We build welding cells for makers of steel frames and trailers, and buy in the robots. We want our own floor-standing six-axis arc welding robot arm, complete with wire feeder, spool carrier and torch.

1. Volume 400 a year. Cost aim €9,000 an arm without cabinet and welding source; tooling €60,000 in all.
2. Reach 1,500 mm from the first axis to the wrist centre. Payload 6 kg, torch included, with its centre up to 150 mm ahead of the tool face and 80 mm off its axis.
3. Travel, J1 to J6, at least: ±150°; 135° forward and 35° back; ±70°; ±130°; ±90°; ±190°.
4. Speed, J1 to J6, at least 220, 140, 260, 260, 260 and 380°/s. Repeatability ±0.1 mm at the wire's tip.
5. At most 230 kg with a full spool. Foot at most 420 mm wide.
6. The forearm enters 240 mm gaps between clamps. The 24 mm torch cable must not snag there.
7. Our beds have four M16 anchors, 304 mm square, and two 10 mm pins, 240 mm apart and 160 mm ahead of centre.
8. Tool face for our torches and gauges: locating diameters 55 mm outside and 45 mm inside, six M4 on a 62 mm circle, one 4 mm dowel.
9. Welding: 350 A at 60% duty, gas cooled, 1.2 mm wire on 15 kg basket spools (52 mm bore, 100 mm wide).
10. Our cabinet runs on single-phase 220 V. It supplies 200 V servo power and 24 V.
11. IP65, among spatter, two shifts a day.
12. If power fails, the arm holds its pose and keeps its position data. A struck torch stops it. Whatever an overrun damages at J1 is renewed with the robot on its bed.
13. We mill, turn, cut and form sheet, paint and assemble. Our suppliers cast by all the usual methods, forge, mould plastic and rubber, cut gears, and sell drives and bearings.

**Design reasoning**

**What the shoulder has to hold**

The worst static case is the arm stretched level. I put J2 165 mm ahead of J1 and 460 up, J3 588 further on, the forearm's axis 200 above J3, and the wrist centre 720 along it. Stretched, that is 165 + 588 + √(720² + 200²) = 1,500.3 mm. With 585 from J2 to J3, it would miss by 3 mm.

With estimated link masses, J2 holds 10×0.29 (lower arm) + 27×0.65 (elbow) + 10×0.48 (feeder) + 13×1.03 (forearm) + 3×1.40 (wrist) + 6×1.60 (payload) = 52 kg·m, or about 510 N·m. A 121:1 cycloidal reducer rated at 600 N·m carries it. The 7.2 N·m motor gives 7.2 × 121 × 0.8 = 697 N·m, so the reducer sets the limit.

J1 lifts nothing but swings about 70 kg·m². Its peak of 1,225 N·m gives some 17 rad/s², before the rotor's own inertia. The same motor serves, through 72/29 gearing and a 32.5:1 reducer: 81:1 in all. One motor type for both axes helps the cost.

J3 gets 3.2 × 81 × 0.8 = 207 N·m, against about 145 estimated. At J5 the payload asks 6 × 9.81 × 0.265 = 16 N·m and the wrist a little more; its strain wave unit is rated at 34. J4 sees the same load when the wrist is bent square, and has 76. J6 needs 6 × 9.81 × 0.08 = 4.7 N·m and has 10.

**Where the torch cable goes**

A cable slung over the forearm is cheap, but whips as the wrist rolls and catches on clamps. I run it through the forearm instead, which makes J4 and J6 hollow. The J4 reducer has a 56 bore, with a plastic sleeve of 50 inside; the wrist leaves 38 for the 24 cable. The feeder stands behind the elbow, in line with J4, so the cable runs straight from the feeder to the wrist. A feeder on the turret would take 10 kg off the elbow, but the torch cable would then have to bend at J2 and J3 as well.

A J6 motor in the wrist doesn't fit. Beside the 38 way, a 40 mm motor already reaches a radius of 59 before any wall, while the wrist's round body has a radius of 54. So both wrist motors lie across the forearm's root, and belts run to the tip under side covers, 208 mm over all. J5's belt drives its reducer in one fork arm. J6's two belts, a mitre pair and a spur pair give 3 × 3 × 1 × 5 = 45:1 round the hollow.

The gears are lapped and set to 0.02 mm of backlash each. At the flange that is 0.02/34 + 0.02/(10 × 5) = 0.001 rad, or 0.08 mm in all at the wire's tip, 82 mm off the axis.

**Getting the harness past J1 and J2**

A motor on the J1 axis would push the cables outside, where they sweep round the drum. I set it behind the axis, and the harness rises through a 50 bore in three bundles. At ±170°, the shortest free length of 490 mm twists by 170/0.49 = 347° a metre. The cable must be rated for 360, so the margin is thin.

Welding current passes J1 in four loose cores of 16 mm², at 350/64 = 5.5 A/mm², because one thick core resists twist. Outside, a single 70 mm² line climbs the arm. The other lines to the elbow go in a 34 mm conduit inside the lower arm; only the wire hose hangs free from end to end.

**Castings, and why sand**

Base and turret are ductile iron: stiff, and low enough that their weight costs J2 nothing. Lower arm, elbow, forearm and wrist are A356 aluminium, the first three in T6. In iron, the 10 kg lower arm would weigh about 26.

Pressure dies for links of this size would swallow the tooling money, and the lower arm's curved, closed duct needs a sand core anyway. So all links are sand cast, with 2.5 mm of stock on machined faces, draft and even walls. Both joint faces of the lower arm are cut in one set-up.

Six M12 screws on hardened washers hold the lower arm to J2. At 55 kN each and a mean radius of 50 mm, friction carries 6 × 55 × 0.15 × 50 = 2,500 N·m, against a peak of 1,500. A diamond pin only clocks the arm.

The turret's hood, the boxes and the brackets are cut and bent sheet, powder coated; the elbow and forearm covers are sand cast. The feeder's tray is 3 mm thick because its end walls take the wire's push, 5 N·m/0.02 m = 250 N at peak. Shafts, seats and the tool flange are turned steel, ground where bearings or seals run. Cable guides are turned acetal, and gaskets are cut with steel-rule dies; neither needs a costly mould. Reducers, motors, belts, bearings, feed drive, collision sensor and connectors are bought.

**Stopping an arm that overruns**

J2 and J3 stop on rubber-sleeved screw heads. J1 carries too much energy for a pad that fits, so a screw head in the turret meets a steel tongue bolted to the base. At peak torque the force is 1,225/0.131 = 9.4 kN. With 59 mm to the root and a section 22 wide by 25 thick, that gives about 270 MPa, below the yield of S355. In a full-speed overrun the tongue must bend and absorb ½ × 70 × 4.5² = 710 J. Yielding at some 18 kN, it has to give about 40 mm; whether the screw head stays on it that far isn't shown. It comes out through the connector box, with the robot in place.

**Building and servicing it**

The J1 reducer goes into the turret, and both go on the base. Next come the stop, cable tube and J1 motor, then J2 and the lower arm. The elbow is built with its J3 and J4 drives and bolted on, then the forearm. The wrist is built on the bench, where its gear meshes are set, and goes into the fork. Belts are tensioned on slotted plates before the covers close.

The torch cable is pushed in from the fork and locked at the feeder by one set screw, so it can be changed without stripping the arm. A 4 mm pin through both links finds the zero of J1 to J5; J6 has notches for it.

**Check against the brief**

- Volume: sand castings and general machining suit 400 a year.
- Cost and tooling: not costed; quotes must be added up against €9,000 and €60,000 before release. Sand patterns, one motor type for J1 and J2, and bought gear units serve them.
- Reach: met, at 1,500.3 mm.
- Payload: static load met at rated torque on J2 to J6, with estimated link masses.
- Travel: met, with ±170°; 155° and 42°; ±80°; ±150°; 105° and 130°; ±220°. J4 to J6 have software limits only. At the end of J2's travel the conduit bends to about R 79, under three diameters, so it needs a grade made for that, and a life test. So does the torch cable, which J4 and J6 together twist by up to 370° over some 0.85 m. At J4 the J5 and J6 leads twist by 150° over about 0.3 m, or 500° a metre: they need more free length or cable rated for it.
- Speed: J1 and J2 are met, at 259 and 160°/s; their motors turn at 3,480 and 3,230 rpm of 4,000. J3 to J6 are set for 296, 294, 294 and 427°/s. That asks up to 5,020 rpm of the J5 motor, so these are to be tested.
- Repeatability: to be tested. J6's gears use ±0.04 mm of it, and no output has a second encoder.
- Mass: met by estimate, at 199 kg; to be weighed.
- Foot: met, 370 wide.
- Forearm gap: met at 208 mm with J4 near zero; missed when it is rolled by about 20° to 47°, or past 133°, as the root then measures up to 246 mm across. Broader bevels on the covers there must take 10 mm off, which leaves 2 a side for casting tolerance and paint; whether screws and motors leave room has to be worked out. The torch cable stays within that width, but lies open between the fork's arms and bows as J5 bends; it must be laid out at both ends of that travel, and guarded if it can snag. The wire hose behind the elbow does loop out, about 0.7 m to one side.
- Bed and tool face: met, with anchors 304 square; pins 240 apart, 160 ahead; 55 outside, 45 inside, six M4 on 62, one 4 mm dowel.
- Welding: conductors and bought parts are chosen for 350 A; heating at 60% duty is to be tested. The hub fits the spools. The supply lead's lug would lie bare and live on its blade. Rather than trust the lead to bring a boot, we fit a bought rubber one to the arm's own terminal: it grips the insulating block, covers blade and lug, and its neck laps the lead.
- Supply: the voltages suit the 200 V motors and 24 V brakes. The motors' 6.3 kW would draw 29 A at 220 V before losses; please confirm that the cabinet can give it. The encoders also need 5 V, which you would have to add there, or we fit a converter. The feeder takes its 24 V from the welding source.
- IP65: missed in part. Drives, wrist and gasketed covers are sealed, still to be tested; the base, its connector box, the turret's hood and the louvred feeder only shed spatter. The feeder needs gaskets, sealed entries and plain doors, with the feed motor's heat tested. The box must stay open to the base for the harness and the J1 tongue, so its sockets, board and cell need IP65 grades of their own, as do the joints in base and hood. Life at two shifts a day is open: for reducers, bearings and belts it must be calculated from your weld cycle.
- Power failure and struck torch: provided for, by a spring brake on each axis motor, a backup cell for the encoders and a normally closed switch behind the torch, wired to the cabinet's stop chain. J2's brake must hold 510/121 = 4.2 N·m and J3's 145/81 = 1.8; the motor maker has to confirm both.
- J1 overrun: the tongue can be renewed in place; its bending is to be worked out and tested, and the screw that strikes it must survive. At peak torque the J2 and J3 stops take 12.3 and 6.9 kN, for which their screws' bending still needs a sum; they don't hold a full-speed crash, and are renewed after one. An arm that breaks through could crush someone, so they must be resized to catch it at full speed and load; that energy is still to be worked out.

Three more trade-offs remain. The larger sheet pieces don't fit a small tumbler, so their cut edges must be broken by hand. The turret's lifting threads sit too low for eyebolts, so the robot travels on two brackets. The thick spots of turret, base and fork may be porous, so the first castings are X-rayed there.

The model below doesn't have the stronger J2 and J3 stops, the covers' broader bevels, the longer or higher-rated J5 and J6 leads and the missing IP65 seals and grades yet. The stops hold up its release. They and all the others must be in before you order casting patterns, as the dogs that the stops meet are cast on.

design.py (build123d, millimetres) builds the pieces and their assembly, and ends with product, the parts list, where each made piece names the folder of its shop programs. Its other words: bodies: what moves as one, the first standing still; joins: how the copies of a body hold; joints: a tree, each at 0 in the pose drawn; couples: gears, screws, belts and cables; cables: drawn only; order: each copy with the way it comes from, and how far; show: about six seconds of the product at work; stands: false if it is held, hung or bolted down; mounted: what a wall, door or bench holds; carries: the load of its use; yearly: how many are made in a year; spec: the ratings, loads, sizes and flows of such a product; drives: what moves each axis; tools: tool points with their payload; unit: two parts of one bought reducer or screw. Part 1 of 6:

FILE: design.py
"""Six-axis hollow-wrist arc welding robot: 1,500 mm reach, 6 kg payload, with wire feeder, spool and torch."""
import functools
import math
from typing import NamedTuple

from build123d import *


# ---------------------------------------------------------------- axes and pose
SHOULDER_X, SHOULDER_Z = 165, 460  # J2 from the middle of the foot
ARM_L = 588  # J2 to J3
ELBOW_UP = 200  # J3 to the J4 axis
FORE_L = 720  # along J4 to the wrist centre
FLANGE_X = 115  # wrist centre to the tool flange
LEAN, RISE, DIP = 27.5, 33, 57  # lower arm back from upright, forearm above level, flange below level

# Each link has a frame on its joint, with x along the link and y across the robot.
FLOOR = Location()
ARM = Location((SHOULDER_X, 0, SHOULDER_Z), (0, -90 - LEAN, 0))
ELBOW = Location((ARM * Pos(ARM_L, 0, 0)).position, (0, -RISE, 0))
FORE = ELBOW * Pos(0, 0, ELBOW_UP)
WRIST = Location((FORE * Pos(FORE_L, 0, 0)).position, (0, DIP, 0))

STOCK = 2.5  # on machined faces of castings
DRAFT = math.tan(math.radians(1.1))
PLAY = 0.04  # a pilot in its bore
TIGHT = 0.012  # a bearing ring in or on its seat
LINER_PRESS = 0.2  # an acetal liner in its steel bore, where it stays tight in the cold
BACKLASH, LAPPED = 0.08, 0.01  # off each tooth: ahead of a reducer, and in the lapped gears of J6
PIN_FIT = 0.02  # a dowel's hole is reamed so much under size in the piece that keeps it, and so much over in the other
ZERO_PIN = 4  # each axis is at its zero when a gauge pin of this size goes into both of its links
GASKET_T, GASKET_GAP = 1, 0.8  # as cut and as squeezed
PITCH = {3: 0.5, 4: 0.7, 5: 0.8, 6: 1, 8: 1.25, 10: 1.5, 12: 1.75, 14: 2, 16: 2}  # ISO 261
CLEAR = {3: 3.4, 4: 4.5, 5: 5.5, 6: 6.6, 8: 9, 10: 11, 12: 13.5}  # ISO 273
HEAD = {3: (5.5, 2.5), 4: (7, 3), 5: (8.5, 4), 6: (10, 5), 8: (13, 6), 10: (16, 8), 12: (18, 10), 16: (24, 14)}  # ISO 4762: head, key
WASHERS = {10: (10.5, 20, 2), 12: (13, 24, 2.5)}  # ISO 7089, 300 HV
CLINCH = {3: (4.2, 6.3, 1.5), 4: (5.4, 7.9, 2), 5: (6.4, 8.7, 2), 6: (8.7, 11, 4)}  # shank, body, height
WAYS = {"+X": (1, 0, 0), "-X": (-1, 0, 0), "+Y": (0, 1, 0), "-Y": (0, -1, 0), "+Z": (0, 0, 1), "-Z": (0, 0, -1)}
MIDDLE = [(0, 0)]


# ---------------------------------------------------------------- sketching aids
def polar(r, angle, u=0, v=0):
    return u + r * math.cos(math.radians(angle)), v + r * math.sin(math.radians(angle))


def ring(pcd, count, start=0, u=0, v=0):
    return tuple(polar(pcd / 2, start + 360 * k / count, u, v) for k in range(count))


def grid(us, vs):
    return [(u, v) for u in us for v in vs]


def rect(u0, u1, v0, v1, r=0):
    return [(u0, v0, r), (u1, v0, r), (u1, v1, r), (u0, v1, r)]


def spot(way, u, v, level):
    """(u, v) are the two coordinates across the axis of way, in the order x, y, z; level is the third."""
    return Vector({"X": (level, u, v), "Y": (u, level, v), "Z": (u, v, level)}[way[-1]])


def facing(way, level, u=0, v=0):
    """The place whose z axis looks along way."""
    return Plane(spot(way, u, v, level), x_dir=(0, 1, 0) if way[1] == "X" else (1, 0, 0), z_dir=WAYS[way]).location


def sense(way):
    return 1 if way[0] == "+" else -1


def arcs(corners, inset=0):
    """An anticlockwise outline as (start, end, centre, radius, sweep) for each corner, with straight lines between.
    A corner is (u, v, fillet radius), or (u, v, radius, "round") for a circle that the outline wraps."""
    wrap = [c[2] if len(c) > 3 else 0 for c in corners]
    lines = []
    for k, a in enumerate(corners):
        b, rb = corners[(k + 1) % len(corners)], wrap[(k + 1) % len(corners)]
        heading = math.atan2(b[1] - a[1], b[0] - a[0]) - math.asin((rb - wrap[k]) / math.dist(a[:2], b[:2]))
        left = (-math.sin(heading), math.cos(heading))
        lines.append((heading, left, left[0] * a[0] + left[1] * a[1] - wrap[k] + inset))
    out = []
    for k, corner in enumerate(corners):
        (h0, n0, c0), (h1, n1, c1) = lines[k - 1], lines[k]
        if wrap[k]:
            sweep, r, centre = (h1 - h0) % math.tau, wrap[k] - inset, corner[:2]
        else:
            sweep = (h1 - h0 + math.pi) % math.tau - math.pi
            r = math.copysign(corner[2], sweep) - inset if len(corner) > 2 and corner[2] else 0
            r = r if r * sweep > 0 else 0
            det = n0[0] * n1[1] - n0[1] * n1[0]
            centre = (((c0 + r) * n1[1] - (c1 + r) * n0[1]) / det, ((c1 + r) * n0[0] - (c0 + r) * n1[0]) / det)
        out.append((*[(centre[0] - r * n[0], centre[1] - r * n[1]) for n in (n0, n1)], centre, r, sweep))
    return out


def outline(corners, axis="Z", level=0, inset=0):
    bends, edges = arcs(corners, inset), []
    for k, (a, b, centre, r, sweep) in enumerate(bends):
        if r:
            mid = polar(abs(r), math.degrees(math.atan2(a[1] - centre[1], a[0] - centre[0]) + sweep / 2), *centre)
            edges.append(Edge.make_three_point_arc(*[spot(axis, *p, level) for p in (a, mid, b)]))
        edges.append(Edge.make_line(spot(axis, *b, level), spot(axis, *bends[(k + 1) % len(bends)][0], level)))
    return Wire(edges)


def slab(axis, corners, a, b, inset=0):
    """The outline, extruded along the axis from a to b."""
    return Solid.extrude(Face(outline(corners, axis, a, inset)), spot(axis, 0, 0, b - a))


def tapered(axis, corners, *levels):
    """The outline, drawn through (level, inset) pairs: draft and bevels."""
    return Solid.make_loft([outline(corners, axis, level, inset) for level, inset in levels], ruled=True)


def block(x0, x1, y0, y1, z0, z1):
    return slab("Z", rect(x0, x1, y0, y1), z0, z1)


def turned(profile, axis="Z", u=0, v=0):
    """A profile of (radius, level) or (radius, level, fillet) points, revolved about a line along the axis."""
    if sum(a[0] * b[1] - b[0] * a[1] for a, b in zip(profile, profile[1:] + profile[:1])) < 0:
        profile = profile[::-1]
    return Solid.revolve(Face(outline(profile, "Y")), 360, Axis.Z).moved(facing("+" + axis, 0, u, v))


def rod(axis, d, a, b, u=0, v=0):
    return Solid.make_cylinder(d / 2, abs(b - a), Plane(facing("+" + axis, min(a, b), u, v)))


def sleeve(bore, d, a, b):
    return [(bore / 2, a), (d / 2, a), (d / 2, b), (bore / 2, b)]


def hexagon(across_flats):
    return ring(across_flats / math.cos(math.pi / 6), 6)


def gear_outline(module, teeth, backlash):
    """Involute teeth of 20 degrees, the first on +x."""
    pitch_r, alpha = module * teeth / 2, math.radians(20)
    base, root, tip = pitch_r * math.cos(alpha), pitch_r - 1.25 * module, pitch_r + module
    inv = lambda a: math.tan(a) - a
    half = lambda r: math.degrees((math.pi * module / 2 - backlash) / (2 * pitch_r) + inv(alpha) - inv(math.acos(min(base / r, 1))))
    low, edges = max(base, root), []
    flank = [low, (low + tip) / 2, tip]
    for k in range(teeth):
        at = 360 * k / teeth
        rise, fall = [polar(r, at - half(r)) for r in flank], [polar(r, at + half(r)) for r in flank[::-1]]
        foot = [polar(root, at + half(root)), polar(root, at + 360 / teeth - half(root))]
        edges += [Edge.make_three_point_arc(*rise), Edge.make_line(rise[-1], fall[0]), Edge.make_three_point_arc(*fall), Edge.make_line(*foot)]
        if low > root:
            edges += [Edge.make_line(fall[-1], foot[0]), Edge.make_line(foot[1], polar(low, at + 360 / teeth - half(low)))]
    return Face(Wire(edges))


def teeth_between(module, teeth, a, b, backlash=BACKLASH):
    return Solid.extrude(gear_outline(module, teeth, backlash), (0, 0, b - a)).moved(Pos(0, 0, a))


# ---------------------------------------------------------------- machined features
class Cut(NamedTuple):
    """A feature that is cut from the side way, starting at level."""
    kind: str
    note: str
    way: str
    level: float
    spots: list  # centres, or the corners of a pocket or face
    d: float
    depth: float
    more: float = 0  # a thread's pitch, a slot's travel
    lead: float = 0  # lead-in chamfer
    jig: bool = False

    def solids(self):
        floor = self.level - sense(self.way) * self.depth
        if self.kind in ("face", "flat", "pocket"):
            return [slab(self.way[1], self.spots, self.level, floor)]
        if self.kind == "slot":
            return [slab(self.way[1], [(u - self.more, v, self.d / 2, "round"), (u + self.more, v, self.d / 2, "round")], self.level, floor) for u, v in self.spots]
        r = self.d / 2
        mouth = [(0, 0), (r + self.lead, 0), (r, -self.lead)] if self.lead else [(0, 0), (r, 0)]
        if self.kind == "tap":
            core, drilled = r - self.more / 2, self.depth + 2 * self.more
            tool = turned(mouth + [(r, -self.depth), (core, -self.depth), (core, -drilled), (0, -drilled - 0.36 * core)])
        elif self.kind == "ream":
            foot = [(r, -self.depth - 1.5)] if self.jig else [(r, -self.depth - 0.8), (r - 0.1, -self.depth - 0.8), (r - 0.1, -self.depth - 1.5)]
            tool = turned(mouth + foot + [(0, -self.depth - 1.5 - 0.36 * r)])
        else:
            tool = turned(mouth + [(r, -self.depth), (0, -self.depth)])
        return [tool.moved(facing(self.way, self.level, u, v)) for u, v in self.spots]


def drill(note, way, level, spots, d, depth, jig=False):
    return Cut("drill", note, way, level, spots, d, depth, jig=jig)


def ream(note, way, level, spots, d, depth, jig=False):
    return Cut("ream", note, way, level, spots, d, depth, jig=jig)


def tap(note, way, level, spots, d, depth, pitch=0, jig=False):
    return Cut("tap", note, way, level, spots, d, depth, pitch or PITCH[d], jig=jig)


def counterbore(note, way, level, spots, d, depth):
    return Cut("counterbore", note, way, level, spots, d, depth)


def seat(note, way, level, at, d, depth, lead=0):
    return Cut("seat", note, way, level, [at], d, depth, lead=lead)


def lead_in(note, way, level, at, d, lead):
    """The chamfer at the far mouth of a seat that is bored from the other side."""
    return Cut("lead", note, way, level, [at], d - 0.2, lead + 0.2, lead=lead + 0.1)


def pocket(note, way, level, corners, depth):
    return Cut("pocket", note, way, level, corners, 0, depth)


def faced(note, way, level, corners, stock=STOCK):
    """An open face that is finished at level."""
    return Cut("face", note, way, level + sense(way) * stock, corners, 0, stock)


def machine(cuts):
    """Takes the cuts from the piece that is being built."""
    for cut in cuts:
        add(cut.solids(), mode=Mode.SUBTRACT, clean=False)


def threads(cuts):
    return [{"male": False, "d": c.d, "pitch": c.more, "from": tuple(spot(c.way, u, v, c.level)), "to": tuple(spot(c.way, u, v, c.level - sense(c.way) * c.depth))}
            for c in cuts if c.kind == "tap" for u, v in c.spots]


class Screws(NamedTuple):
    """A pattern of screws whose heads bear at level and look along way; they pass through grip before they bite."""
    way: str
    level: float
    spots: list
    d: int
    length: int
    grip: float
    norm: str = "ISO4762"
    washer: float = 0  # its thickness, which counts in the grip

    def holes(self, jig=False):
        return drill(f"holes for M{self.d}", self.way, self.level, self.spots, CLEAR[self.d], self.grip, jig)

    def slots(self, travel=2):
        return Cut("slot", f"slots for M{self.d}", self.way, self.level, self.spots, CLEAR[self.d], self.grip, travel)

    def sunk(self, top, d=0):
        return counterbore(f"seats of M{self.d} heads", self.way, top, self.spots, d or HEAD[self.d][0] + 1.5, abs(top - self.level) + self.washer)

    def tapped(self, jig=False, depth=0):
        return tap(f"M{self.d} threads", self.way, self.level - sense(self.way) * self.grip, self.spots, self.d, depth or self.length - self.grip + 1.5 * PITCH[self.d] + 0.5, jig=jig)

    def clinched(self, t):
        """Holes for clinch nuts in the sheet behind the grip."""
        return drill(f"holes for M{self.d} clinch nuts", self.way, self.level - sense(self.way) * self.grip, self.spots, CLINCH[self.d][0], t, True)

    def at(self, frame):
        return [frame * facing(self.way, self.level, u, v) * make_screw(self.d, self.length, self.norm) for u, v in self.spots]


class Dowel(NamedTuple):
    """A pin that stands half out of a face at level, along way."""
    way: str
    level: float
    at: tuple
    d: int
    length: int
    land: float = 0  # the width of a diamond pin's two lands

    def tight(self):
        return ream("seat of the dowel", self.way, self.level, [self.at], self.d - PIN_FIT, self.length / 2)

    def easy(self, jig=False):
        return ream("hole for the dowel", ("-" if self.way[0] == "+" else "+") + self.way[1], self.level, [self.at], self.d + PIN_FIT, self.length / 2, jig)

    def on(self, frame):
        return frame * facing(self.way, self.level, *self.at) * Pos(0, 0, -self.length / 2) * (make_diamond_pin(self.d, self.length, self.land) if self.land else make_pin(self.d, self.length))


P_CLIP_T, P_CLIP_HALF = 1.5, 6


class PClip(NamedTuple):
    """A rubber-lined P-clip on a face at level. Its screw draws it shut on a bundle of diameter d, which runs along heading."""
    d: int
    way: str
    level: float
    at: tuple
    heading: float

    def place(self):
        return facing(self.way, self.level, *self.at) * Rot(0, 0, self.heading)

    def foot(self):
        return self.d / 2 + 9

    def screw(self, length=12):
        return Screws(self.way, self.level + sense(self.way) * 2 * P_CLIP_T, [polar(self.foot(), self.heading + 90, *self.at)], 5, length, 2 * P_CLIP_T, "ISO7380")

    def along(self, x):
        """A point on the bundle's axis."""
        return tuple((self.place() * Pos(x, 0, self.d / 2 + P_CLIP_T)).position)


def flipped(cut):
    """The same through feature, entered from its other end."""
    return cut._replace(way=("-" if cut.way[0] == "+" else "+") + cut.way[1], level=cut.level - sense(cut.way) * cut.depth)


# ---------------------------------------------------------------- sheet metal
class Panel(NamedTuple):
    """A flat of a sheet piece. A flange is (p, q, angle, Panel): it hangs on the anticlockwise edge p to q, with its origin at q and its y outward."""
    corners: list
    flanges: tuple = ()
    windows: tuple = ()


class Sheet(NamedTuple):
    t: float
    place: Location
    panel: Panel
    wider: float = 0  # the inside radius of the bends is one thickness and this


def edge_place(p, q):
    return Location((q[0], q[1], 0), (0, 0, math.degrees(math.atan2(p[1] - q[1], p[0] - q[0]))))


def bend_axis(t, angle, wider=0):
    return 2 * t + wider if angle > 0 else -t - wider


def past_bend(t, angle, wider=0):
    return Pos(0, 0, bend_axis(t, angle, wider)) * Rot(angle, 0, 0) * Pos(0, 0, -bend_axis(t, angle, wider))


def folded(sheet):
    """The flats and bends of a sheet piece."""
    t, _, panel, wider = sheet
    parts = [Solid.extrude(Face(outline(panel.corners), [outline(w) for w in panel.windows]), (0, 0, t)).moved(sheet.place)]
    for p, q, angle, child in panel.flanges:
        edge = sheet.place * edge_place(p, q)
        section = Face(outline(rect(0, math.dist(p, q), 0, t), "Y"))
        parts.append(Solid.revolve(section, abs(angle), Axis((0, 0, bend_axis(t, angle, wider)), (math.copysign(1, angle), 0, 0))).moved(edge))
        parts += folded(Sheet(t, edge * past_bend(t, angle, wider), child, wider))
    return parts


def flange(p, q, angle, length, then=None, r=0):
    """A square flange; then = (angle, length, ...) carries on with a further one."""
    w = math.dist(p, q)
    return p, q, angle, Panel([(0, 0), (w, 0), (w, length, 0 if then else r), (0, length, 0 if then else r)], (flange((w, length), (0, length), *then, r=r),) if then else ())


def gasket(corners, width, screws, boss):
    """Follows a rim and its screw bosses"""
    with BuildPart() as window:
        add(slab("Z", corners, 0, GASKET_T, width))
        add([rod("Z", boss, 0, GASKET_T, *at) for at in screws.spots], mode=Mode.SUBTRACT)
    with BuildPart() as frame:
        add(slab("Z", corners, 0, GASKET_T))
        add([window.part, *[rod("Z", screws.d + 0.4, 0, GASKET_T, *at) for at in screws.spots]], mode=Mode.SUBTRACT)
    return frame.part


# ---------------------------------------------------------------- bought units: sizes
class Motor(NamedTuple):
    """AC servo motor with brake and absolute encoder. Its flange face is z = 0 and its shaft points along +z."""
    size: int
    pilot: int
    pilot_h: float
    pcd: int
    screw: int
    flange: int
    stator: int
    brake: int
    encoder: int
    shaft: int
    shaft_l: int
    key: int  # 0: a flat
    plug: int
    grams: int
    name: str


MOTOR_12 = Motor(130, 110, 6, 145, 8, 12, 100, 30, 26, 22, 30, 8, 30, 8000, "AC servo motor 130 flange, 200 V 2.3 kW, 7.2 N m at 3000 rpm, 21.5 peak, 4000 rpm at most")
MOTOR_3 = Motor(80, 70, 3, 90, 6, 8, 100, 30, 22, 19, 32, 6, 16, 3600, "AC servo motor 80 flange, 200 V 1 kW, 3.2 N m, 9.5 peak")
MOTOR_4 = Motor(60, 50, 3, 70, 5, 8, 75, 30, 20, 14, 30, 5, 12, 1700, "AC servo motor 60 flange, 200 V 400 W, 1.27 N m, 3.8 peak")
MOTOR_5 = Motor(60, 50, 3, 70, 4, 6, 58, 30, 20, 11, 30, 4, 12, 1300, "AC servo motor 60 flange, 200 V 200 W, 0.64 N m, 1.9 peak")
MOTOR_6 = Motor(40, 30, 2.5, 46, 3, 5, 55, 28, 20, 8, 25, 0, 12, 650, "AC servo motor 40 flange, 200 V 100 W, 0.32 N m, 0.95 peak")


class Reducer(NamedTuple):
    """Its output face is z = 0, and its input lies along +z."""
    output: int
    barrel: int
    flange: int
    pcd: int
    count: int
    screw: int
    case_from: int
    flange_from: int
    flange_to: int
    length: int
    bore: int
    spots: tuple  # threads in the output
    thread: int
    grams: int
    name: str
    cranks: int = 0  # grease passes the carrier by the holes of its two crankshafts, so far from the axis
    dowel: Dowel = None  # a diamond pin clocks the link, which the output's pilot centres


def two_groups(along, across, middle):
    return tuple((u, side * v) for side in (-1, 1) for u, v in ((-along, across), (0, middle), (along, across)))


REDUCER_1 = Reducer(150, 182, 222, 204, 8, 10, 8, 23, 43, 68, 66, ring(118, 6, 30), 12, 14600, "cycloidal reducer, hollow size 50, 32.5 to 1, 490 N m, bore 66, with centre gear", 58)
REDUCER_2 = Reducer(128, 160, 196, 178, 16, 8, 10, 24, 42, 68, 26, two_groups(28, 44, 47), 12, 10200, "cycloidal reducer, size 60, 121 to 1, 600 N m, with input gear", 50, Dowel("-Z", 0, (0, -29), 10, 20, 2))
REDUCER_3 = Reducer(94, 113, 133, 123, 16, 5, 8, 24, 42, 62, 22, two_groups(21, 31, 35), 10, 3800, "cycloidal reducer, compact size 25, 81 to 1, 245 N m, with input gear", 36, Dowel("-Z", 0, (0, -21), 8, 16, 1.6))
REDUCER_4 = Reducer(116, 132, 160, 147, 12, 5, 6, 22, 32, 78, 56, ring(80, 8, 22.5), 6, 4600, "strain wave reducer, large-bore unit 32, 50 to 1, 76 N m, bore 56")
REDUCER_5 = Reducer(58, 70, 90, 80, 8, 4, 4, 26, 34, 38, 0, ring(48, 8)[1:4] + ring(48, 8)[5:], 4, 1050, "strain wave reducer, shaft unit 20, 80 to 1, 34 N m")


class Belt(NamedTuple):
    """HTD belt from a motor-side pulley of n1 teeth to one of n2."""
    pitch: int
    width: int
    teeth: int
    n1: int
    n2: int

    def radii(self):
        return self.n1 * self.pitch / math.tau, self.n2 * self.pitch / math.tau

    def centres(self):
        (r1, r2), c = self.radii(), self.teeth * self.pitch / 2
        for _ in range(20):
            a = math.asin((r1 - r2) / c)
            c = (self.teeth * self.pitch - r1 * (math.pi + 2 * a) - r2 * (math.pi - 2 * a)) / (2 * math.cos(a))
        return c

    def long(self):
        """Its pulleys stand over eight diameters of the small one apart, so that each must guide it."""
        return self.centres() > 8 * 2 * self.radii()[0]

    def grooves(self, heading):
        """Where a groove of each pulley lies, in degrees, if the belt runs along heading."""
        r1, r2 = self.radii()
        a = math.asin((r1 - r2) / self.centres())
        return [heading + math.degrees(math.pi / 2 - a + s / r) for s, r in ((self.pitch / 2, r1), (self.centres() * math.cos(a) - self.pitch / 2, r2))]


BELT_4, BELT_5 = Belt(5, 15, 93, 28, 56), Belt(3, 9, 307, 25, 32)
BELT_6A, BELT_6B = Belt(3, 9, 133, 16, 48), Belt(3, 9, 158, 18, 54)


def case_spots(reducer, u=0, v=0):
    return ring(reducer.pcd, reducer.count, 180 / reducer.count, u, v)


def motor_spots(motor, u=0, v=0):
    return ring(motor.pcd, 4, 45, u, v)


def motor_screws(motor, way, face, u, v, length):
    """way: the side on which the motor's body lies."""
    return Screws(way, face + sense(way) * motor.flange, motor_spots(motor, u, v), motor.screw, length, motor.flange)


def case_screws(reducer, way, output, u, v, length):
    """way: the side that the output faces."""
    return Screws(way, output - sense(way) * reducer.flange_from, case_spots(reducer, u, v), reducer.screw, length, reducer.flange_to - reducer.flange_from)


# ================================================================ base
FOOT_HALF, FOOT_SIDE, FOOT_T, ANCHOR = 185, 172, 28, 152
DRUM_R, DRUM_TOP, DRUM_WALL = 159, 166, 10  # the top is milled, 4 under the turret's disc
NECK_HALF, NECK_TOP, BASE_REAR, BOX_HALF = 130, 165, -190, 155
BOX_LOW, BOX_TOP, BOX_REAR, SHEET_T = 5, 167, -298, 2
BOX_FLANGE = [(BASE_REAR + x, side * (BOX_HALF - y), r) for side in (-1, 1) for x, y, r in ((14, 0, 4), (1, 0, 0), (-12, 13, 0))[::side]]  # a cast bevel breaks the upright edges of its milled face
DECK_UNDER, DECK_TOP, J1_OUTPUT = 67, 89, 85
TUBE_D, TUBE_BORE, TUBE_TOP = 60, 54, 186
TUBE_CORD, TUBE_RING_SEAT = 2, (65.4, 1.5)  # the tube's flange squeezes an O-ring by a quarter
J1_PORT, J1_PORT_Y, J1_SUMP, SUMP_FLOOR = (0, 78), DRUM_R - 1, rect(-7, 7, 20, 69, 6.5), 73.5  # the lowest point of the J1 grease, and its way out through the drum
J1_STOP_R, J1_ZERO_Z = 131, 160
# The J1 stop is a steel tongue, which the head of an M16 screw in the turret meets 1.5 degrees past each end of the range. It bears the drive's peak torque at 265 MPa.
BAR_LOW, BAR_T, BAR_BACK, BAR_HALF, TONGUE_TIP, TONGUE_HALF, BAR_WINDOW = 99, 25, 25, 72, -121, (11, 7), 42
BAR_SCREWS = Screws("-X", BASE_REAR - BAR_BACK, grid((-57, 57), (BAR_LOW + BAR_T / 2,)), 12, 45, BAR_BACK)
NECK_NOTCH, NECK_NOTCH_DEEP = (-172, -126, 106), 8  # in both upper edges of the neck: x from, x to, and from the middle
CABLE_FLOOR, CABLE_TRAY, PILLAR_D = 22, rect(BASE_REAR - 18, 112, -88, 88, 8), 18
CABLE_TRAY_SCREWS = Screws("-Z", CABLE_FLOOR - SHEET_T, grid((-104, 104), (-80, 80)), 5, 12, SHEET_T)
BASE_CLIPS = {name: PClip(d, "+Z", CABLE_FLOOR, (BASE_REAR - 9, y), 0) for name, d, y in (("Trunk", 26, 2), ("Welding", 22, 48), ("Lead", 18, -56))}
BASE_CLIP_SCREWS = BASE_CLIPS["Trunk"].screw(8)._replace(spots=[clip.screw().spots[0] for clip in BASE_CLIPS.values()])
FOOT_PINS = [(160, -120), (160, 120)]  # locate the robot on its bed
FOOT = [(*polar(math.hypot(u, v), math.degrees(math.atan2(v, u)) + turn), 10) for turn in (0, 90, 180, 270)
        for u, v in ((FOOT_SIDE, 95), (FOOT_HALF, 112), (FOOT_HALF, 168), (168, FOOT_HALF), (112, FOOT_HALF), (95, FOOT_SIDE))]
J1_OUTPUT_SCREWS = Screws("-Z", DECK_UNDER, [(-v, u) for u, v in REDUCER_1.spots], 12, 35, J1_OUTPUT - DECK_UNDER)
TUBE_SCREWS = Screws("-Z", DECK_UNDER - 5, ring(74, 4, 45), 5, 16, 5)
BOX_SCREWS = Screws("-X", BASE_REAR - SHEET_T, grid((-140, 140), (42, 90, 138)), 5, 10, SHEET_T)
LUG_T = 0.8
EARTH_SCREW = Screws("-X", BASE_REAR - SHEET_T - LUG_T, [(-125, 62)], 5, 12, SHEET_T + LUG_T)  # bonds box and base, on faces left bare
DRAINS = ring(230, 4, 45)
BASE_CUTS = [
    drill("drain holes", "+Z", DECK_TOP, DRAINS, 8, 15, True),
    faced("mounting face", "-Z", 0, rect(-200, 190, -190, 190)),
    *[pocket("relief between the feet", "-Z", 0, rect(-58, 58, v, v + 60, 11), 8) for v in (-195, 135)],
    seat("underside of the deck", "-Z", DECK_UNDER - STOCK, (0, 0), 142, STOCK),
    seat("seat of the tube's O-ring", "-Z", DECK_UNDER, (0, 0), *TUBE_RING_SEAT),
    J1_OUTPUT_SCREWS.holes(), TUBE_SCREWS.tapped(),
    counterbore("ends of the tray's pillars", "-Z", CABLE_FLOOR - STOCK, CABLE_TRAY_SCREWS.spots, PILLAR_D + 4, STOCK), CABLE_TRAY_SCREWS.tapped(),
    seat("top of the drum", "+Z", DRUM_TOP + STOCK, (0, 0), 2 * DRUM_R + 4, STOCK),
    seat("pilot of the J1 output", "+Z", DECK_TOP, (0, 0), REDUCER_1.output, DECK_TOP - J1_OUTPUT, 0.6),
    seat("bore for the cable tube", "+Z", J1_OUTPUT, (0, 0), TUBE_D, J1_OUTPUT - DECK_UNDER, 0.5),
    pocket("grease sump", "+Z", DECK_TOP, J1_SUMP, DECK_TOP - SUMP_FLOOR),
    tap("J1 grease drain", "+Y", DRUM_R, [J1_PORT], 10, 12, 1, True), drill("J1 grease way", "+Y", DRUM_R, [J1_PORT], 8.5, 92, True),
    drill("holes for M16 anchors", "-Z", 0, grid((-ANCHOR, ANCHOR), (-ANCHOR, ANCHOR)), 18, FOOT_T),
    ream("holes for locating pins", "-Z", 0, FOOT_PINS, 10, 14), ream("hole for the zeroing pin", "+X", DRUM_R, [(0, J1_ZERO_Z)], ZERO_PIN, DRUM_WALL + 2, True),
    tap("thread for an earth strap", "-Y", -DRUM_R, [(0, 42)], 5, DRUM_WALL + 3, jig=True),
    counterbore("seats of the anchor washers", "+Z", FOOT_T, grid((-ANCHOR, ANCHOR), (-ANCHOR, ANCHOR)), 36, 3),
    faced("face for the connector box", "-X", BASE_REAR, rect(-160, 160, -5, 170)),
    BOX_SCREWS.tapped(), EARTH_SCREW.tapped(), BAR_SCREWS.tapped(),
    *[tap("accessory threads", way, sense(way) * NECK_HALF, grid((-120,), heights), 5, depth, jig=True)
      for way in ("-Y", "+Y") for heights, depth in (((52, 98), 12), ((144,), 10))]]  # the top ones stop short of the arch inside


@functools.cache
def base_skin():
    lean, (x0, x1, y) = DRAFT * (DRUM_TOP + STOCK - FOOT_T), NECK_NOTCH
    with BuildPart() as base:
        add(tapered("Z", FOOT, (-STOCK, 0), (FOOT_T, DRAFT * (FOOT_T + STOCK))))
        fillet(base.faces().sort_by(Axis.Z)[-1].edges(), 2)
        add(turned([(0, 20), (DRUM_R + 8, 20), (DRUM_R + 8, FOOT_T), (DRUM_R, FOOT_T, 6), (DRUM_R - lean, DRUM_TOP + STOCK), (0, DRUM_TOP + STOCK)]))
        add(tapered("Z", rect(BASE_REAR + 4, -60, -NECK_HALF, NECK_HALF, 5), (-STOCK, -0.4), (NECK_TOP, lean)))
        fillet([e for e in base.edges(Select.NEW) if e.bounding_box().size.Z > 100], 5)
        add(tapered("Z", BOX_FLANGE, (-STOCK, 0), (NECK_TOP + 1, DRAFT * NECK_TOP)) & block(BASE_REAR - STOCK, 0, -200, 200, -10, 200))
        add([tapered("Z", rect(x0, x1, *sorted((side * y, side * BOX_HALF)), 4), (NECK_TOP - NECK_NOTCH_DEEP, 1), (NECK_TOP + 1, 0)) for side in (-1, 1)], mode=Mode.SUBTRACT)
    return base.part


@functools.cache
def base_rooms():
    inner = DRUM_R - DRUM_WALL - 2
    with BuildPart() as cup:  # the J1 reducer and the turret's skirt turn in here
        add(turned([(0, DECK_TOP), (inner, DECK_TOP, 6), (inner + 1, DRUM_TOP + 10), (0, DRUM_TOP + 10)]))
    with BuildPart() as cellar:  # the cables run under the deck to the rear
        arch = [(NECK_HALF - 12, 34, 8), (NECK_HALF - 12, NECK_TOP - 22, 8), (NECK_HALF - 44, NECK_TOP - 10, 8)]
        add(slab("X", arch + [(-y, z, r) for y, z, r in arch[::-1]], BASE_REAR - 12, -100))
        add(slab("X", rect(-BAR_HALF, BAR_HALF, BAR_LOW - 11, BAR_LOW + BAR_T + 11, 12), BASE_REAR - 12, -100), mode=Mode.SUBTRACT)  # pad of the J1 stop
        add(rod("Z", 2 * DRUM_R - 2, 0, DRUM_TOP), mode=Mode.SUBTRACT)
        add(turned([(0, -12), (inner, -12), (inner - 1, DECK_TOP - 15, 6), (80, DECK_TOP - 15), (72, DECK_UNDER - STOCK), (26, DECK_UNDER - STOCK), (26, DECK_TOP + 5), (0, DECK_TOP + 5)]))
        add(slab("X", rect(-95, 95, 9, DECK_TOP - 17, 8), BASE_REAR - 12, -100))
        add(rod("Y", 22, 70, DRUM_R, *J1_PORT), mode=Mode.SUBTRACT)  # rib round the grease way
        add([Solid.make_cone(PILLAR_D / 2, PILLAR_D / 2 + 2, 60, Plane.XY.offset(CABLE_FLOOR - STOCK)).moved(Pos(*at)) for at in CABLE_TRAY_SCREWS.spots], mode=Mode.SUBTRACT)
        add([block(x - 8.5, x + 8.5, *sorted((y, math.copysign(112, y))), CABLE_FLOOR + 4, DECK_TOP - 12) for x, y in CABLE_TRAY_SCREWS.spots], mode=Mode.SUBTRACT)  # webs from the pillars to the wall
    return cup.part, cellar.part, slab("X", rect(-BAR_WINDOW, BAR_WINDOW, BAR_LOW - 3.5, BAR_LOW + BAR_T + 3.5, 3), BASE_REAR - 12, -130)


def make_base():
    with BuildPart() as base:
        add(base_skin())
        add(base_rooms(), mode=Mode.SUBTRACT)
        machine(BASE_CUTS)
    return base.part


CABLE_TUBE = [(TUBE_BORE / 2 + 2, DECK_UNDER - 5), (43, DECK_UNDER - 5), (43, DECK_UNDER), (TUBE_D / 2 - PLAY / 2, DECK_UNDER), (TUBE_D / 2 - PLAY / 2, TUBE_TOP - 2),
              (TUBE_D / 2 - 1, TUBE_TOP), (TUBE_BORE / 2 + 1, TUBE_TOP), (TUBE_BORE / 2, TUBE_TOP - 1), (TUBE_BORE / 2, DECK_UNDER - 3)]
CABLE_TUBE_CUTS = [TUBE_SCREWS.holes()]


def make_cable_tube():
    """Keeps the J1 grease from the cables"""
    with BuildPart() as tube:
        add(turned(CABLE_TUBE))
        machine(CABLE_TUBE_CUTS)
    return tube.part


LINER_BORE, LINER_LOW, LINER_TOP = 50, DECK_UNDER - 6, TUBE_TOP + 4
TUBE_LINER = [(LINER_BORE / 2 + 1, LINER_LOW), (TUBE_BORE / 2 - 0.15, LINER_LOW), (TUBE_BORE / 2 - 0.15, TUBE_TOP - 32), ((TUBE_BORE + LINER_PRESS) / 2, TUBE_TOP - 30), ((TUBE_BORE + LINER_PRESS) / 2, TUBE_TOP),
              (TUBE_D / 2 - 0.5, TUBE_TOP), (TUBE_D / 2 - 0.5, LINER_TOP), (LINER_BORE / 2 + 2.5, LINER_TOP), (LINER_BORE / 2 + 0.8, LINER_TOP - 2), (LINER_BORE / 2, LINER_TOP - 6), (LINER_BORE / 2, LINER_LOW + 3)]


def make_tube_liner():
    """The harness turns on it, greased, and touches no steel; both mouths are flared"""
    with BuildPart() as liner:
        add(turned(TUBE_LINER))
    return liner.part


CABLE_TRAY_CUTS = [CABLE_TRAY_SCREWS.holes(), BASE_CLIP_SCREWS.clinched(SHEET_T)]


def cable_tray_sheet():
    return Sheet(SHEET_T, Pos(0, 0, CABLE_FLOOR - SHEET_T), Panel(CABLE_TRAY))


def make_cable_tray():
    """Carries the fixed ends of the J1 harness, and keeps its loops off the bed"""
    with BuildPart() as tray:
        add(folded(cable_tray_sheet()))
        machine(CABLE_TRAY_CUTS)
    return tray.part


BAR_CUTS = [BAR_SCREWS.holes(True)]


def stop_bar_sheet():
    half = [(BASE_REAR - BAR_BACK, -BAR_HALF, 3), (BASE_REAR, -BAR_HALF, 1), (BASE_REAR, -TONGUE_HALF[0], 8), (TONGUE_TIP, -TONGUE_HALF[1], 3)]
    return Sheet(BAR_T, Pos(0, 0, BAR_LOW), Panel(half + [(x, -y, r) for x, y, r in half[::-1]]))


def make_j1_stop_bar():
    """After an overrun it is drawn out through the connector box and renewed, with the robot in place"""
    with BuildPart() as bar:
        add(folded(stop_bar_sheet()))
        machine(BAR_CUTS)
    return bar.part


def box_sheet():
    u, v, deep = BOX_HALF - 2 * SHEET_T, (BOX_TOP - BOX_LOW) / 2 - 2 * SHEET_T, BASE_REAR - BOX_REAR - 2 * SHEET_T
    wall = Panel(rect(-1.7, 2 * v + 1.7, 0, deep))
    lip = flange((2 * u, deep - 2 * SHEET_T), (0, deep - 2 * SHEET_T), 90, 15)
    lid = Panel(rect(-1.7, 2 * u + 1.7, 0, deep - 2 * SHEET_T), (lip,))
    flanges = (((-u, -v), (u, -v), 90, lid), ((u, v), (-u, v), 90, lid), ((u, -v), (u, v), 90, wall), ((-u, v), (-u, -v), 90, wall))
    return Sheet(SHEET_T, facing("-X", BASE_REAR, 0, (BOX_TOP + BOX_LOW) / 2), Panel(rect(-u, u, -v, v), flanges, (rect(-118, 118, -62, 70, 10),)))


PANEL_OUT = BOX_REAR - SHEET_T
BOARD_AT, BOARD_SIZE, BOARD_HOLES, BOARD_T, STANDOFF_H = (-245, -100), (60, 76), grid((-25, 25), (-33, 33)), 1.6, 8
BOARD_Z, BOARD_R, CELL_PLUG_Y, ENCODER_PLUG_Y = BOX_LOW + STANDOFF_H, 2, 28, -26
BOARD_SPOTS = [(BOARD_AT[0] + u, BOARD_AT[1] + v) for u, v in BOARD_HOLES]
BATTERY_AT = (-245, 120)
PANEL_SCREWS = Screws("-X", PANEL_OUT, grid((-143, 143), (17, 155)), 4, 8, SHEET_T, "ISO7380")
ZERO_SCREWS = Screws("+Z", BOX_TOP + 5, grid((-222,), (-26, 26)), 5, 10, 5)
BOARD_SCREWS = Screws("+Z", BOARD_Z + BOARD_T, BOARD_SPOTS, 3, 8, BOARD_T)
BATTERY_SCREWS = Screws("+Z", BOX_LOW + SHEET_T + 4, grid((BATTERY_AT[0] - 34, BATTERY_AT[0] + 34), BATTERY_AT[1:]), 3, 8, 4)
BOX_CUTS = [BOX_SCREWS.holes(), drill("earth screw", "-X", BOX_SCREWS.level, EARTH_SCREW.spots, CLEAR[5], SHEET_T), PANEL_SCREWS.clinched(SHEET_T), ZERO_SCREWS.clinched(SHEET_T), flipped(BATTERY_SCREWS.clinched(SHEET_T)),
            drill("rivet holes of the type plate", "+Z", BOX_TOP, grid((-284, -272), (-20, 20)), 2.5, SHEET_T),
            drill("holes for clinch standoffs", "-Z", BOX_LOW, BOARD_SPOTS, 4.2, SHEET_T, True)]


def make_connector_box():
    with BuildPart() as box:
        add(folded(box_sheet()))
        machine(BOX_CUTS)
    return box.part


POWER_SOCKET, SIGNAL_SOCKET = (-48, 62), (-58, 122)
SOCKET_SPANS = {POWER_SOCKET: 103, SIGNAL_SOCKET: 83}  # between the screws of bulkhead housings 16B and 10B: neither takes the plug of the other
WELD_SOCKET, WELD_STUD, FITTINGS = (112, 122), (108, 62), grid((62,), (56, 89, 122))
SOCKET_HOLES = {at: grid((-span / 2, span / 2), (-16, 16)) for at, span in SOCKET_SPANS.items()}
SOCKET_SCREWS = Screws("-X", PANEL_OUT - 4, [(at[0] + u, at[1] + v) for at, holes in SOCKET_HOLES.items() for u, v in holes], 4, 8, 4, "ISO7380")
PANEL_CUTS = [PANEL_SCREWS.holes(), SOCKET_SCREWS.clinched(SHEET_T),
              drill("14-pin socket and welding stud", "-X", PANEL_OUT, [WELD_SOCKET, WELD_STUD], 24.4, SHEET_T), drill("gas, air and water", "-X", PANEL_OUT, FITTINGS, 12.4, SHEET_T)]


def panel_sheet():
    windows = tuple(rect(u - span / 2 + 8.5, u + span / 2 - 8.5, v - 17.5, v + 17.5, 2) for (u, v), span in SOCKET_SPANS.items())
    return Sheet(SHEET_T, facing("+X", PANEL_OUT), Panel(rect(-BOX_HALF, BOX_HALF, BOX_LOW, BOX_TOP, 3), (), windows))


def make_connector_panel():
    with BuildPart() as panel:
        add(folded(panel_sheet()))
        machine(PANEL_CUTS)
    return panel.part


ZERO_BLOCK, ZERO_TOP = rect(-252, -196, -36, 36, 4), BOX_TOP + 11
ZERO_CUTS = [ZERO_SCREWS.sunk(ZERO_TOP), ZERO_SCREWS.holes(), ream("hole for the checking pin", "+Z", ZERO_TOP, [(-236, 0)], 6, ZERO_TOP - BOX_TOP)]


def make_zero_block():
    """The mark under the turret's nose, for the daily check of J1; the zero itself is pinned from casting to casting, through the front of the drum."""
    with BuildPart() as gauge:
        add(slab("Z", ZERO_BLOCK, BOX_TOP, ZERO_TOP))
        machine(ZERO_CUTS)
    return gauge.part


def make_battery_board():
    """Feeds the six absolute encoders from the backup cell"""
    with BuildPart() as board:
        with BuildSketch():
            RectangleRounded(*BOARD_SIZE, BOARD_R)
            with Locations(*BOARD_HOLES):
                Circle(1.6, mode=Mode.SUBTRACT)
        extrude(amount=BOARD_T)
    return board.part


# ================================================================ turret
DISC_R, DISC_LOW, DISC_TOP, DOME_R, TURRET_DECK, TURRET_WALL = 175, 170, 184, 166, 240, 9
J1_SEAT = J1_OUTPUT + REDUCER_1.flange_to
J1_MODULE, J1_PINION_TEETH, J1_GEAR_TEETH, J1_MOTOR_FACE, J1_CEILING = 2, 29, 72, 184, 173
J1_MOTOR_X = -J1_MODULE * (J1_PINION_TEETH + J1_GEAR_TEETH) / 2
TURRET_REAR, HOOD_HALF, HOOD_FRONT, HOOD_SLOPE, WELL_HALF = -228, 78, 70, 8, 68
SHOULDER, SHOULDER_R, SHOULDER_NEAR, J2_OUTPUT, J2_MOTOR_FACE = (SHOULDER_X, SHOULDER_Z), 108, -54, -78, 30
J2_SEAT = J2_OUTPUT + REDUCER_2.flange_to
J2_STOP_R, J2_DOGS = 122, (143.5, -76.5)  # the stop meets them 1.5 degrees past each end of the range
J2_ZERO_R, J2_ZERO_ANGLE = 103, -22  # from the length of the lower arm
GLAND_AT, GLAND_FACE, GLAND_TOP, SIDE_Y = (-185, 250), -125, 302, -150
CONDUIT_AT, CONDUIT_WALL = (-114, 287), (58, 68)
# The pedestal under the shoulder: z, then x from, x to, y from, y to and the corner radius
PEDESTAL = [(200, 74, 167, -72, 72, 34), (250, 74, 181, -64, 56, 30), (310, 74, 204, -53, 36, 22), (370, 74, 233, -51, 27, 16), (420, 74, 256, -51, 24, 14)]
J1_CASE_SCREWS = case_screws(REDUCER_1, "-Z", J1_OUTPUT, 0, 0, 40)
J1_MOTOR_SCREWS = motor_screws(MOTOR_12, "+Z", J1_MOTOR_FACE, J1_MOTOR_X, 0, 20)  # they end in the ceiling of the gear chamber, 5 above the centre gear
J2_CASE_SCREWS = case_screws(REDUCER_2, "-Y", J2_OUTPUT, *SHOULDER, 30)
J2_MOTOR_SCREWS = motor_screws(MOTOR_12, "+Y", J2_MOTOR_FACE, *SHOULDER, 25)
STOP_D, STOP_H = 24, 14  # the stops of J2 and J3 are heads of M12 screws in rubber sleeves; they hold the drives' peak torque, and are renewed after a crash
J1_STOP_SCREW = Screws("-Z", J1_SEAT, [(J1_STOP_R, 0)], 16, 20, 0)
PINION_ROOM, PINION_FLOOR = 66, 143  # milled with the motor's pilot
RIB_T, RIB, CORE_WINDOW = 8, [(32, 98), (87, 58)], rect(-20, 20, 194, 222, 10)  # the pedestal's walls stand on the floor, and two ribs tie them to the ring of the J1 case
WELL_FRONT, POST_X = 38, (21, 37)
TURRET_CLIPS = {name: PClip(BASE_CLIPS[name].d, *where) for name, where in (
    ("Trunk", ("+Z", 272.5, (7, -61.5), -90)), ("Welding", ("+Z", TURRET_DECK + 6, (-84, -100), 180)), ("Lead", ("+Y", 13, (11, 252), -90)))}
CLIP_POSTS = [(-WELL_HALF - 2, -54, TURRET_CLIPS["Trunk"].level), (-3, TURRET_CLIPS["Lead"].level, 260)]  # y from, y to, top
HOOD_SCREW_Z = TURRET_DECK + 10
HOOD_SCREWS = [Screws("+Y", HOOD_HALF, grid((-190, -70, 50), (HOOD_SCREW_Z,)), 4, 8, SHEET_T, "ISO7380"), Screws("-Y", -HOOD_HALF, [(45, HOOD_SCREW_Z)], 4, 8, SHEET_T, "ISO7380")]
SIDE_SCREWS = Screws("-Y", SIDE_Y - SHEET_T, [(-116, 233), (88, 233), (-116, 298), (63, 320)], 4, 8, SHEET_T, "ISO7380")
GLAND_SCREWS = Screws("-Y", GLAND_FACE - 3, grid((GLAND_AT[0] - 30, GLAND_AT[0] + 30), (GLAND_AT[1] - 28, GLAND_AT[1] + 28)), 4, 10, 3, "ISO7380")
POST_T, POST_HALF, POST_WIDER = 8, 24, 2
POST_SCREWS = Screws("+Z", TURRET_DECK + 2 + POST_T, grid((-12, 12), (100, 130)), 8, 20, POST_T)
J1_PLUGS, J2_PLUG = [(4, -53), (4, 53)], polar(76, 90, *SHOULDER)

TURRET_CUTS = [
    faced("seat of the J1 case", "-Z", J1_SEAT, rect(-150, 150, -122, 122)),
    seat("pilot of the J1 case", "-Z", J1_SEAT, (0, 0), REDUCER_1.barrel, 26, 0.8),
    seat("seat of the tube seal", "-Z", J1_CEILING, (0, 0), 80, 8, 0.5),
    seat("way of the cable tube", "-Z", J1_CEILING + 8, (0, 0), TUBE_D + 4, 6),
    J1_CASE_SCREWS.tapped(), J1_STOP_SCREW.tapped(), ream("hole for the J1 zeroing pin", "+X", J1_STOP_R + 13, [(0, J1_ZERO_Z)], ZERO_PIN, 6, True),
    pocket("face of the J1 motor", "+Z", J1_MOTOR_FACE + STOCK, rect(J1_MOTOR_X - 66, J1_MOTOR_X + 66, -66, 66, 8.5), STOCK),
    seat("pilot of the J1 motor", "+Z", J1_MOTOR_FACE, (J1_MOTOR_X, 0), MOTOR_12.pilot, MOTOR_12.pilot_h + 0.5, 0.5),
    seat("room for the J1 pinion", "+Z", J1_MOTOR_FACE - MOTOR_12.pilot_h - 0.5, (J1_MOTOR_X, 0), PINION_ROOM, J1_MOTOR_FACE - MOTOR_12.pilot_h - 0.5 - PINION_FLOOR),
    J1_MOTOR_SCREWS.tapped(True, 15), *[clip.screw().tapped(True) for clip in TURRET_CLIPS.values()],
    tap("accessory threads", "+Z", GLAND_TOP, grid((GLAND_AT[0] - 22, GLAND_AT[0] - 8), (-102,)), 4, 7, jig=True),
    tap("J1 grease inlet and vent", "+Z", J1_MOTOR_FACE, J1_PLUGS, 10, J1_MOTOR_FACE - J1_CEILING, 1, True),
    POST_SCREWS.tapped(True), ream("hole for the checking pin", "+Z", 196, [(-236, 0)], 6, 12, True),
    seat("room for the J2 flange", "-Y", SHOULDER_NEAR, SHOULDER, REDUCER_2.flange + 2, J2_SEAT - SHOULDER_NEAR),
    seat("pilot of the J2 case", "-Y", J2_SEAT, SHOULDER, REDUCER_2.barrel, 28, 0.8),
    J2_CASE_SCREWS.tapped(), ream("hole for the J2 zeroing pin", "-Y", SHOULDER_NEAR, [polar(J2_ZERO_R, 90 + J2_ZERO_ANGLE, *SHOULDER)], ZERO_PIN, 8),
    seat("face of the J2 motor", "+Y", J2_MOTOR_FACE + STOCK, SHOULDER, 190, STOCK),
    seat("pilot of the J2 motor", "-Y", J2_SEAT + 28, SHOULDER, MOTOR_12.pilot, J2_MOTOR_FACE - J2_SEAT - 27), lead_in("pilot of the J2 motor", "+Y", J2_MOTOR_FACE, SHOULDER, MOTOR_12.pilot, 0.5),
    J2_MOTOR_SCREWS.tapped(), tap("J2 grease fill", "+Y", J2_MOTOR_FACE, [J2_PLUG], 10, 10, 1), drill("J2 grease way", "+Y", J2_MOTOR_FACE, [J2_PLUG], 5, 40),
    *[screws.tapped(True) for screws in (*HOOD_SCREWS, SIDE_SCREWS, GLAND_SCREWS)],
    # The robot is slung, folded, from two transport brackets with eyes 400 apart fore and aft; they come off on site
    *[tap("threads for the transport brackets", way, sense(way) * (DISC_R + 5), grid((-17, 17), (183,)), 10, 15, jig=True) for way in ("-Y", "+Y")]]


def pedestal(wall=0, top=5):
    return Solid.make_loft([outline(rect(*row[1:]), "Z", row[0], wall) for row in PEDESTAL[:top]])


@functools.cache
def turret_skin():
    gx, gz = GLAND_AT
    with BuildPart() as turret:
        add(turned([(0, J1_SEAT - STOCK), (116, J1_SEAT - STOCK), (117, DISC_LOW, 5), (DISC_R, DISC_LOW), (DISC_R, DISC_TOP, 2), (DOME_R, DISC_TOP, 4), (DOME_R - 2, TURRET_DECK, 24), (0, TURRET_DECK)]))
        add(block(-DISC_R, DISC_R, -DISC_R, SIDE_Y, DISC_TOP + 12, TURRET_DECK), mode=Mode.SUBTRACT)  # flat for the side cover
        add(rod("Z", 84, J1_SEAT - STOCK, DISC_LOW + 2, J1_MOTOR_X, 0))  # round the J1 pinion
        add(slab("Z", [(108, 0, 22, "round"), (J1_STOP_R - 4, 0, 17, "round")], J1_SEAT - STOCK, DISC_LOW + 2))  # carries the J1 stop
        add(slab("Z", rect(TURRET_REAR, -60, -HOOD_HALF, HOOD_HALF, 5), DISC_TOP - 2, TURRET_DECK))  # trough under the hood
        add(slab("Z", rect(J1_MOTOR_X - WELL_HALF - 7, J1_MOTOR_X, -WELL_HALF - 7, WELL_HALF + 7, 12), DISC_TOP - 8, DISC_TOP - 1))  # floor of the motor well
        add(slab("Z", rect(TURRET_REAR - 15, TURRET_REAR + 5, -14, 14, 4), DISC_TOP, 196))  # nose for the checking pin
        add(slab("Y", [(gx - 43, 204), (gx - 31, 192), (gx + 56, 192), (gx + 56, GLAND_TOP), (gx - 31, GLAND_TOP), (gx - 43, 290)], GLAND_FACE, -HOOD_HALF - 2))  # gland block
        add(block(gx - 38, gx + 50, -HOOD_HALF - 4, -HOOD_HALF + 4, 196, TURRET_DECK - 2))
        add(slab("Z", rect(-126, -40, SIDE_Y, -70, 4), DISC_TOP - 2, TURRET_DECK))  # plinth, ledge and posts of the side cover
        add(slab("Y", [(-45, 224), (96, 224), (96, TURRET_DECK), (-45, TURRET_DECK)], SIDE_Y, -90))
        add(slab("Z", [(-124, SIDE_Y), (-108, SIDE_Y), (-108, SIDE_Y + 14), (-116, SIDE_Y + 14, 3), (-116, GLAND_FACE + 7), (gx + 54, GLAND_FACE + 7), (gx + 54, GLAND_FACE), (-124, GLAND_FACE)], TURRET_DECK - 2, 304))
        add(block(*CONDUIT_WALL, SIDE_Y, -HOOD_HALF - 3, TURRET_DECK - 2, 326))
        for screws in HOOD_SCREWS:  # tabs for the hood
            inner = sorted(sense(screws.way) * y for y in (WELL_HALF, HOOD_HALF - SHEET_T))
            add([block(x - 10, x + 10, *inner, TURRET_DECK - 2, z + 8) for x, z in screws.spots])
        add(slab("Y", rect(-38, 38, DISC_LOW, DISC_LOW + 26), -DISC_R - 5, DISC_R + 5))  # pads of the transport brackets
        add(slab("Z", rect(-POST_HALF - 3, POST_HALF + 3, 86, 144, 5), TURRET_DECK - 18, TURRET_DECK + 2))  # pad of the spool post
        add([block(*POST_X, y0, y1, TURRET_DECK - 2, top) for y0, y1, top in CLIP_POSTS])
        clip = TURRET_CLIPS["Welding"]
        add(slab("Z", rect(clip.at[0] - 9, clip.at[0] + 9, clip.at[1] - clip.foot() - 8, clip.at[1] + 6, 3), TURRET_DECK - 2, clip.level))  # pad of its clip
        add(pedestal())
        fillet(turret.edges(Select.NEW), 5)
        add(turned([(0, SHOULDER_NEAR), (SHOULDER_R, SHOULDER_NEAR, 2), (SHOULDER_R, 4, 20), (93, J2_MOTOR_FACE + STOCK), (0, J2_MOTOR_FACE + STOCK)], "Y", *SHOULDER))
        fillet(turret.edges(Select.NEW), 5)
        for angle in J2_DOGS:
            dog = Pos(SHOULDER_X, 0, SHOULDER_Z) * Rot(0, -angle, 0)
            add(slab("Y", rect(100, J2_STOP_R + 12, -9, 9, 3), SHOULDER_NEAR + 1, -25).moved(dog))
            add(slab("Y", rect(110, J2_STOP_R + 12, -9, 9, 3), SHOULDER_NEAR - 13, SHOULDER_NEAR + 1).moved(dog))
    return turret.part
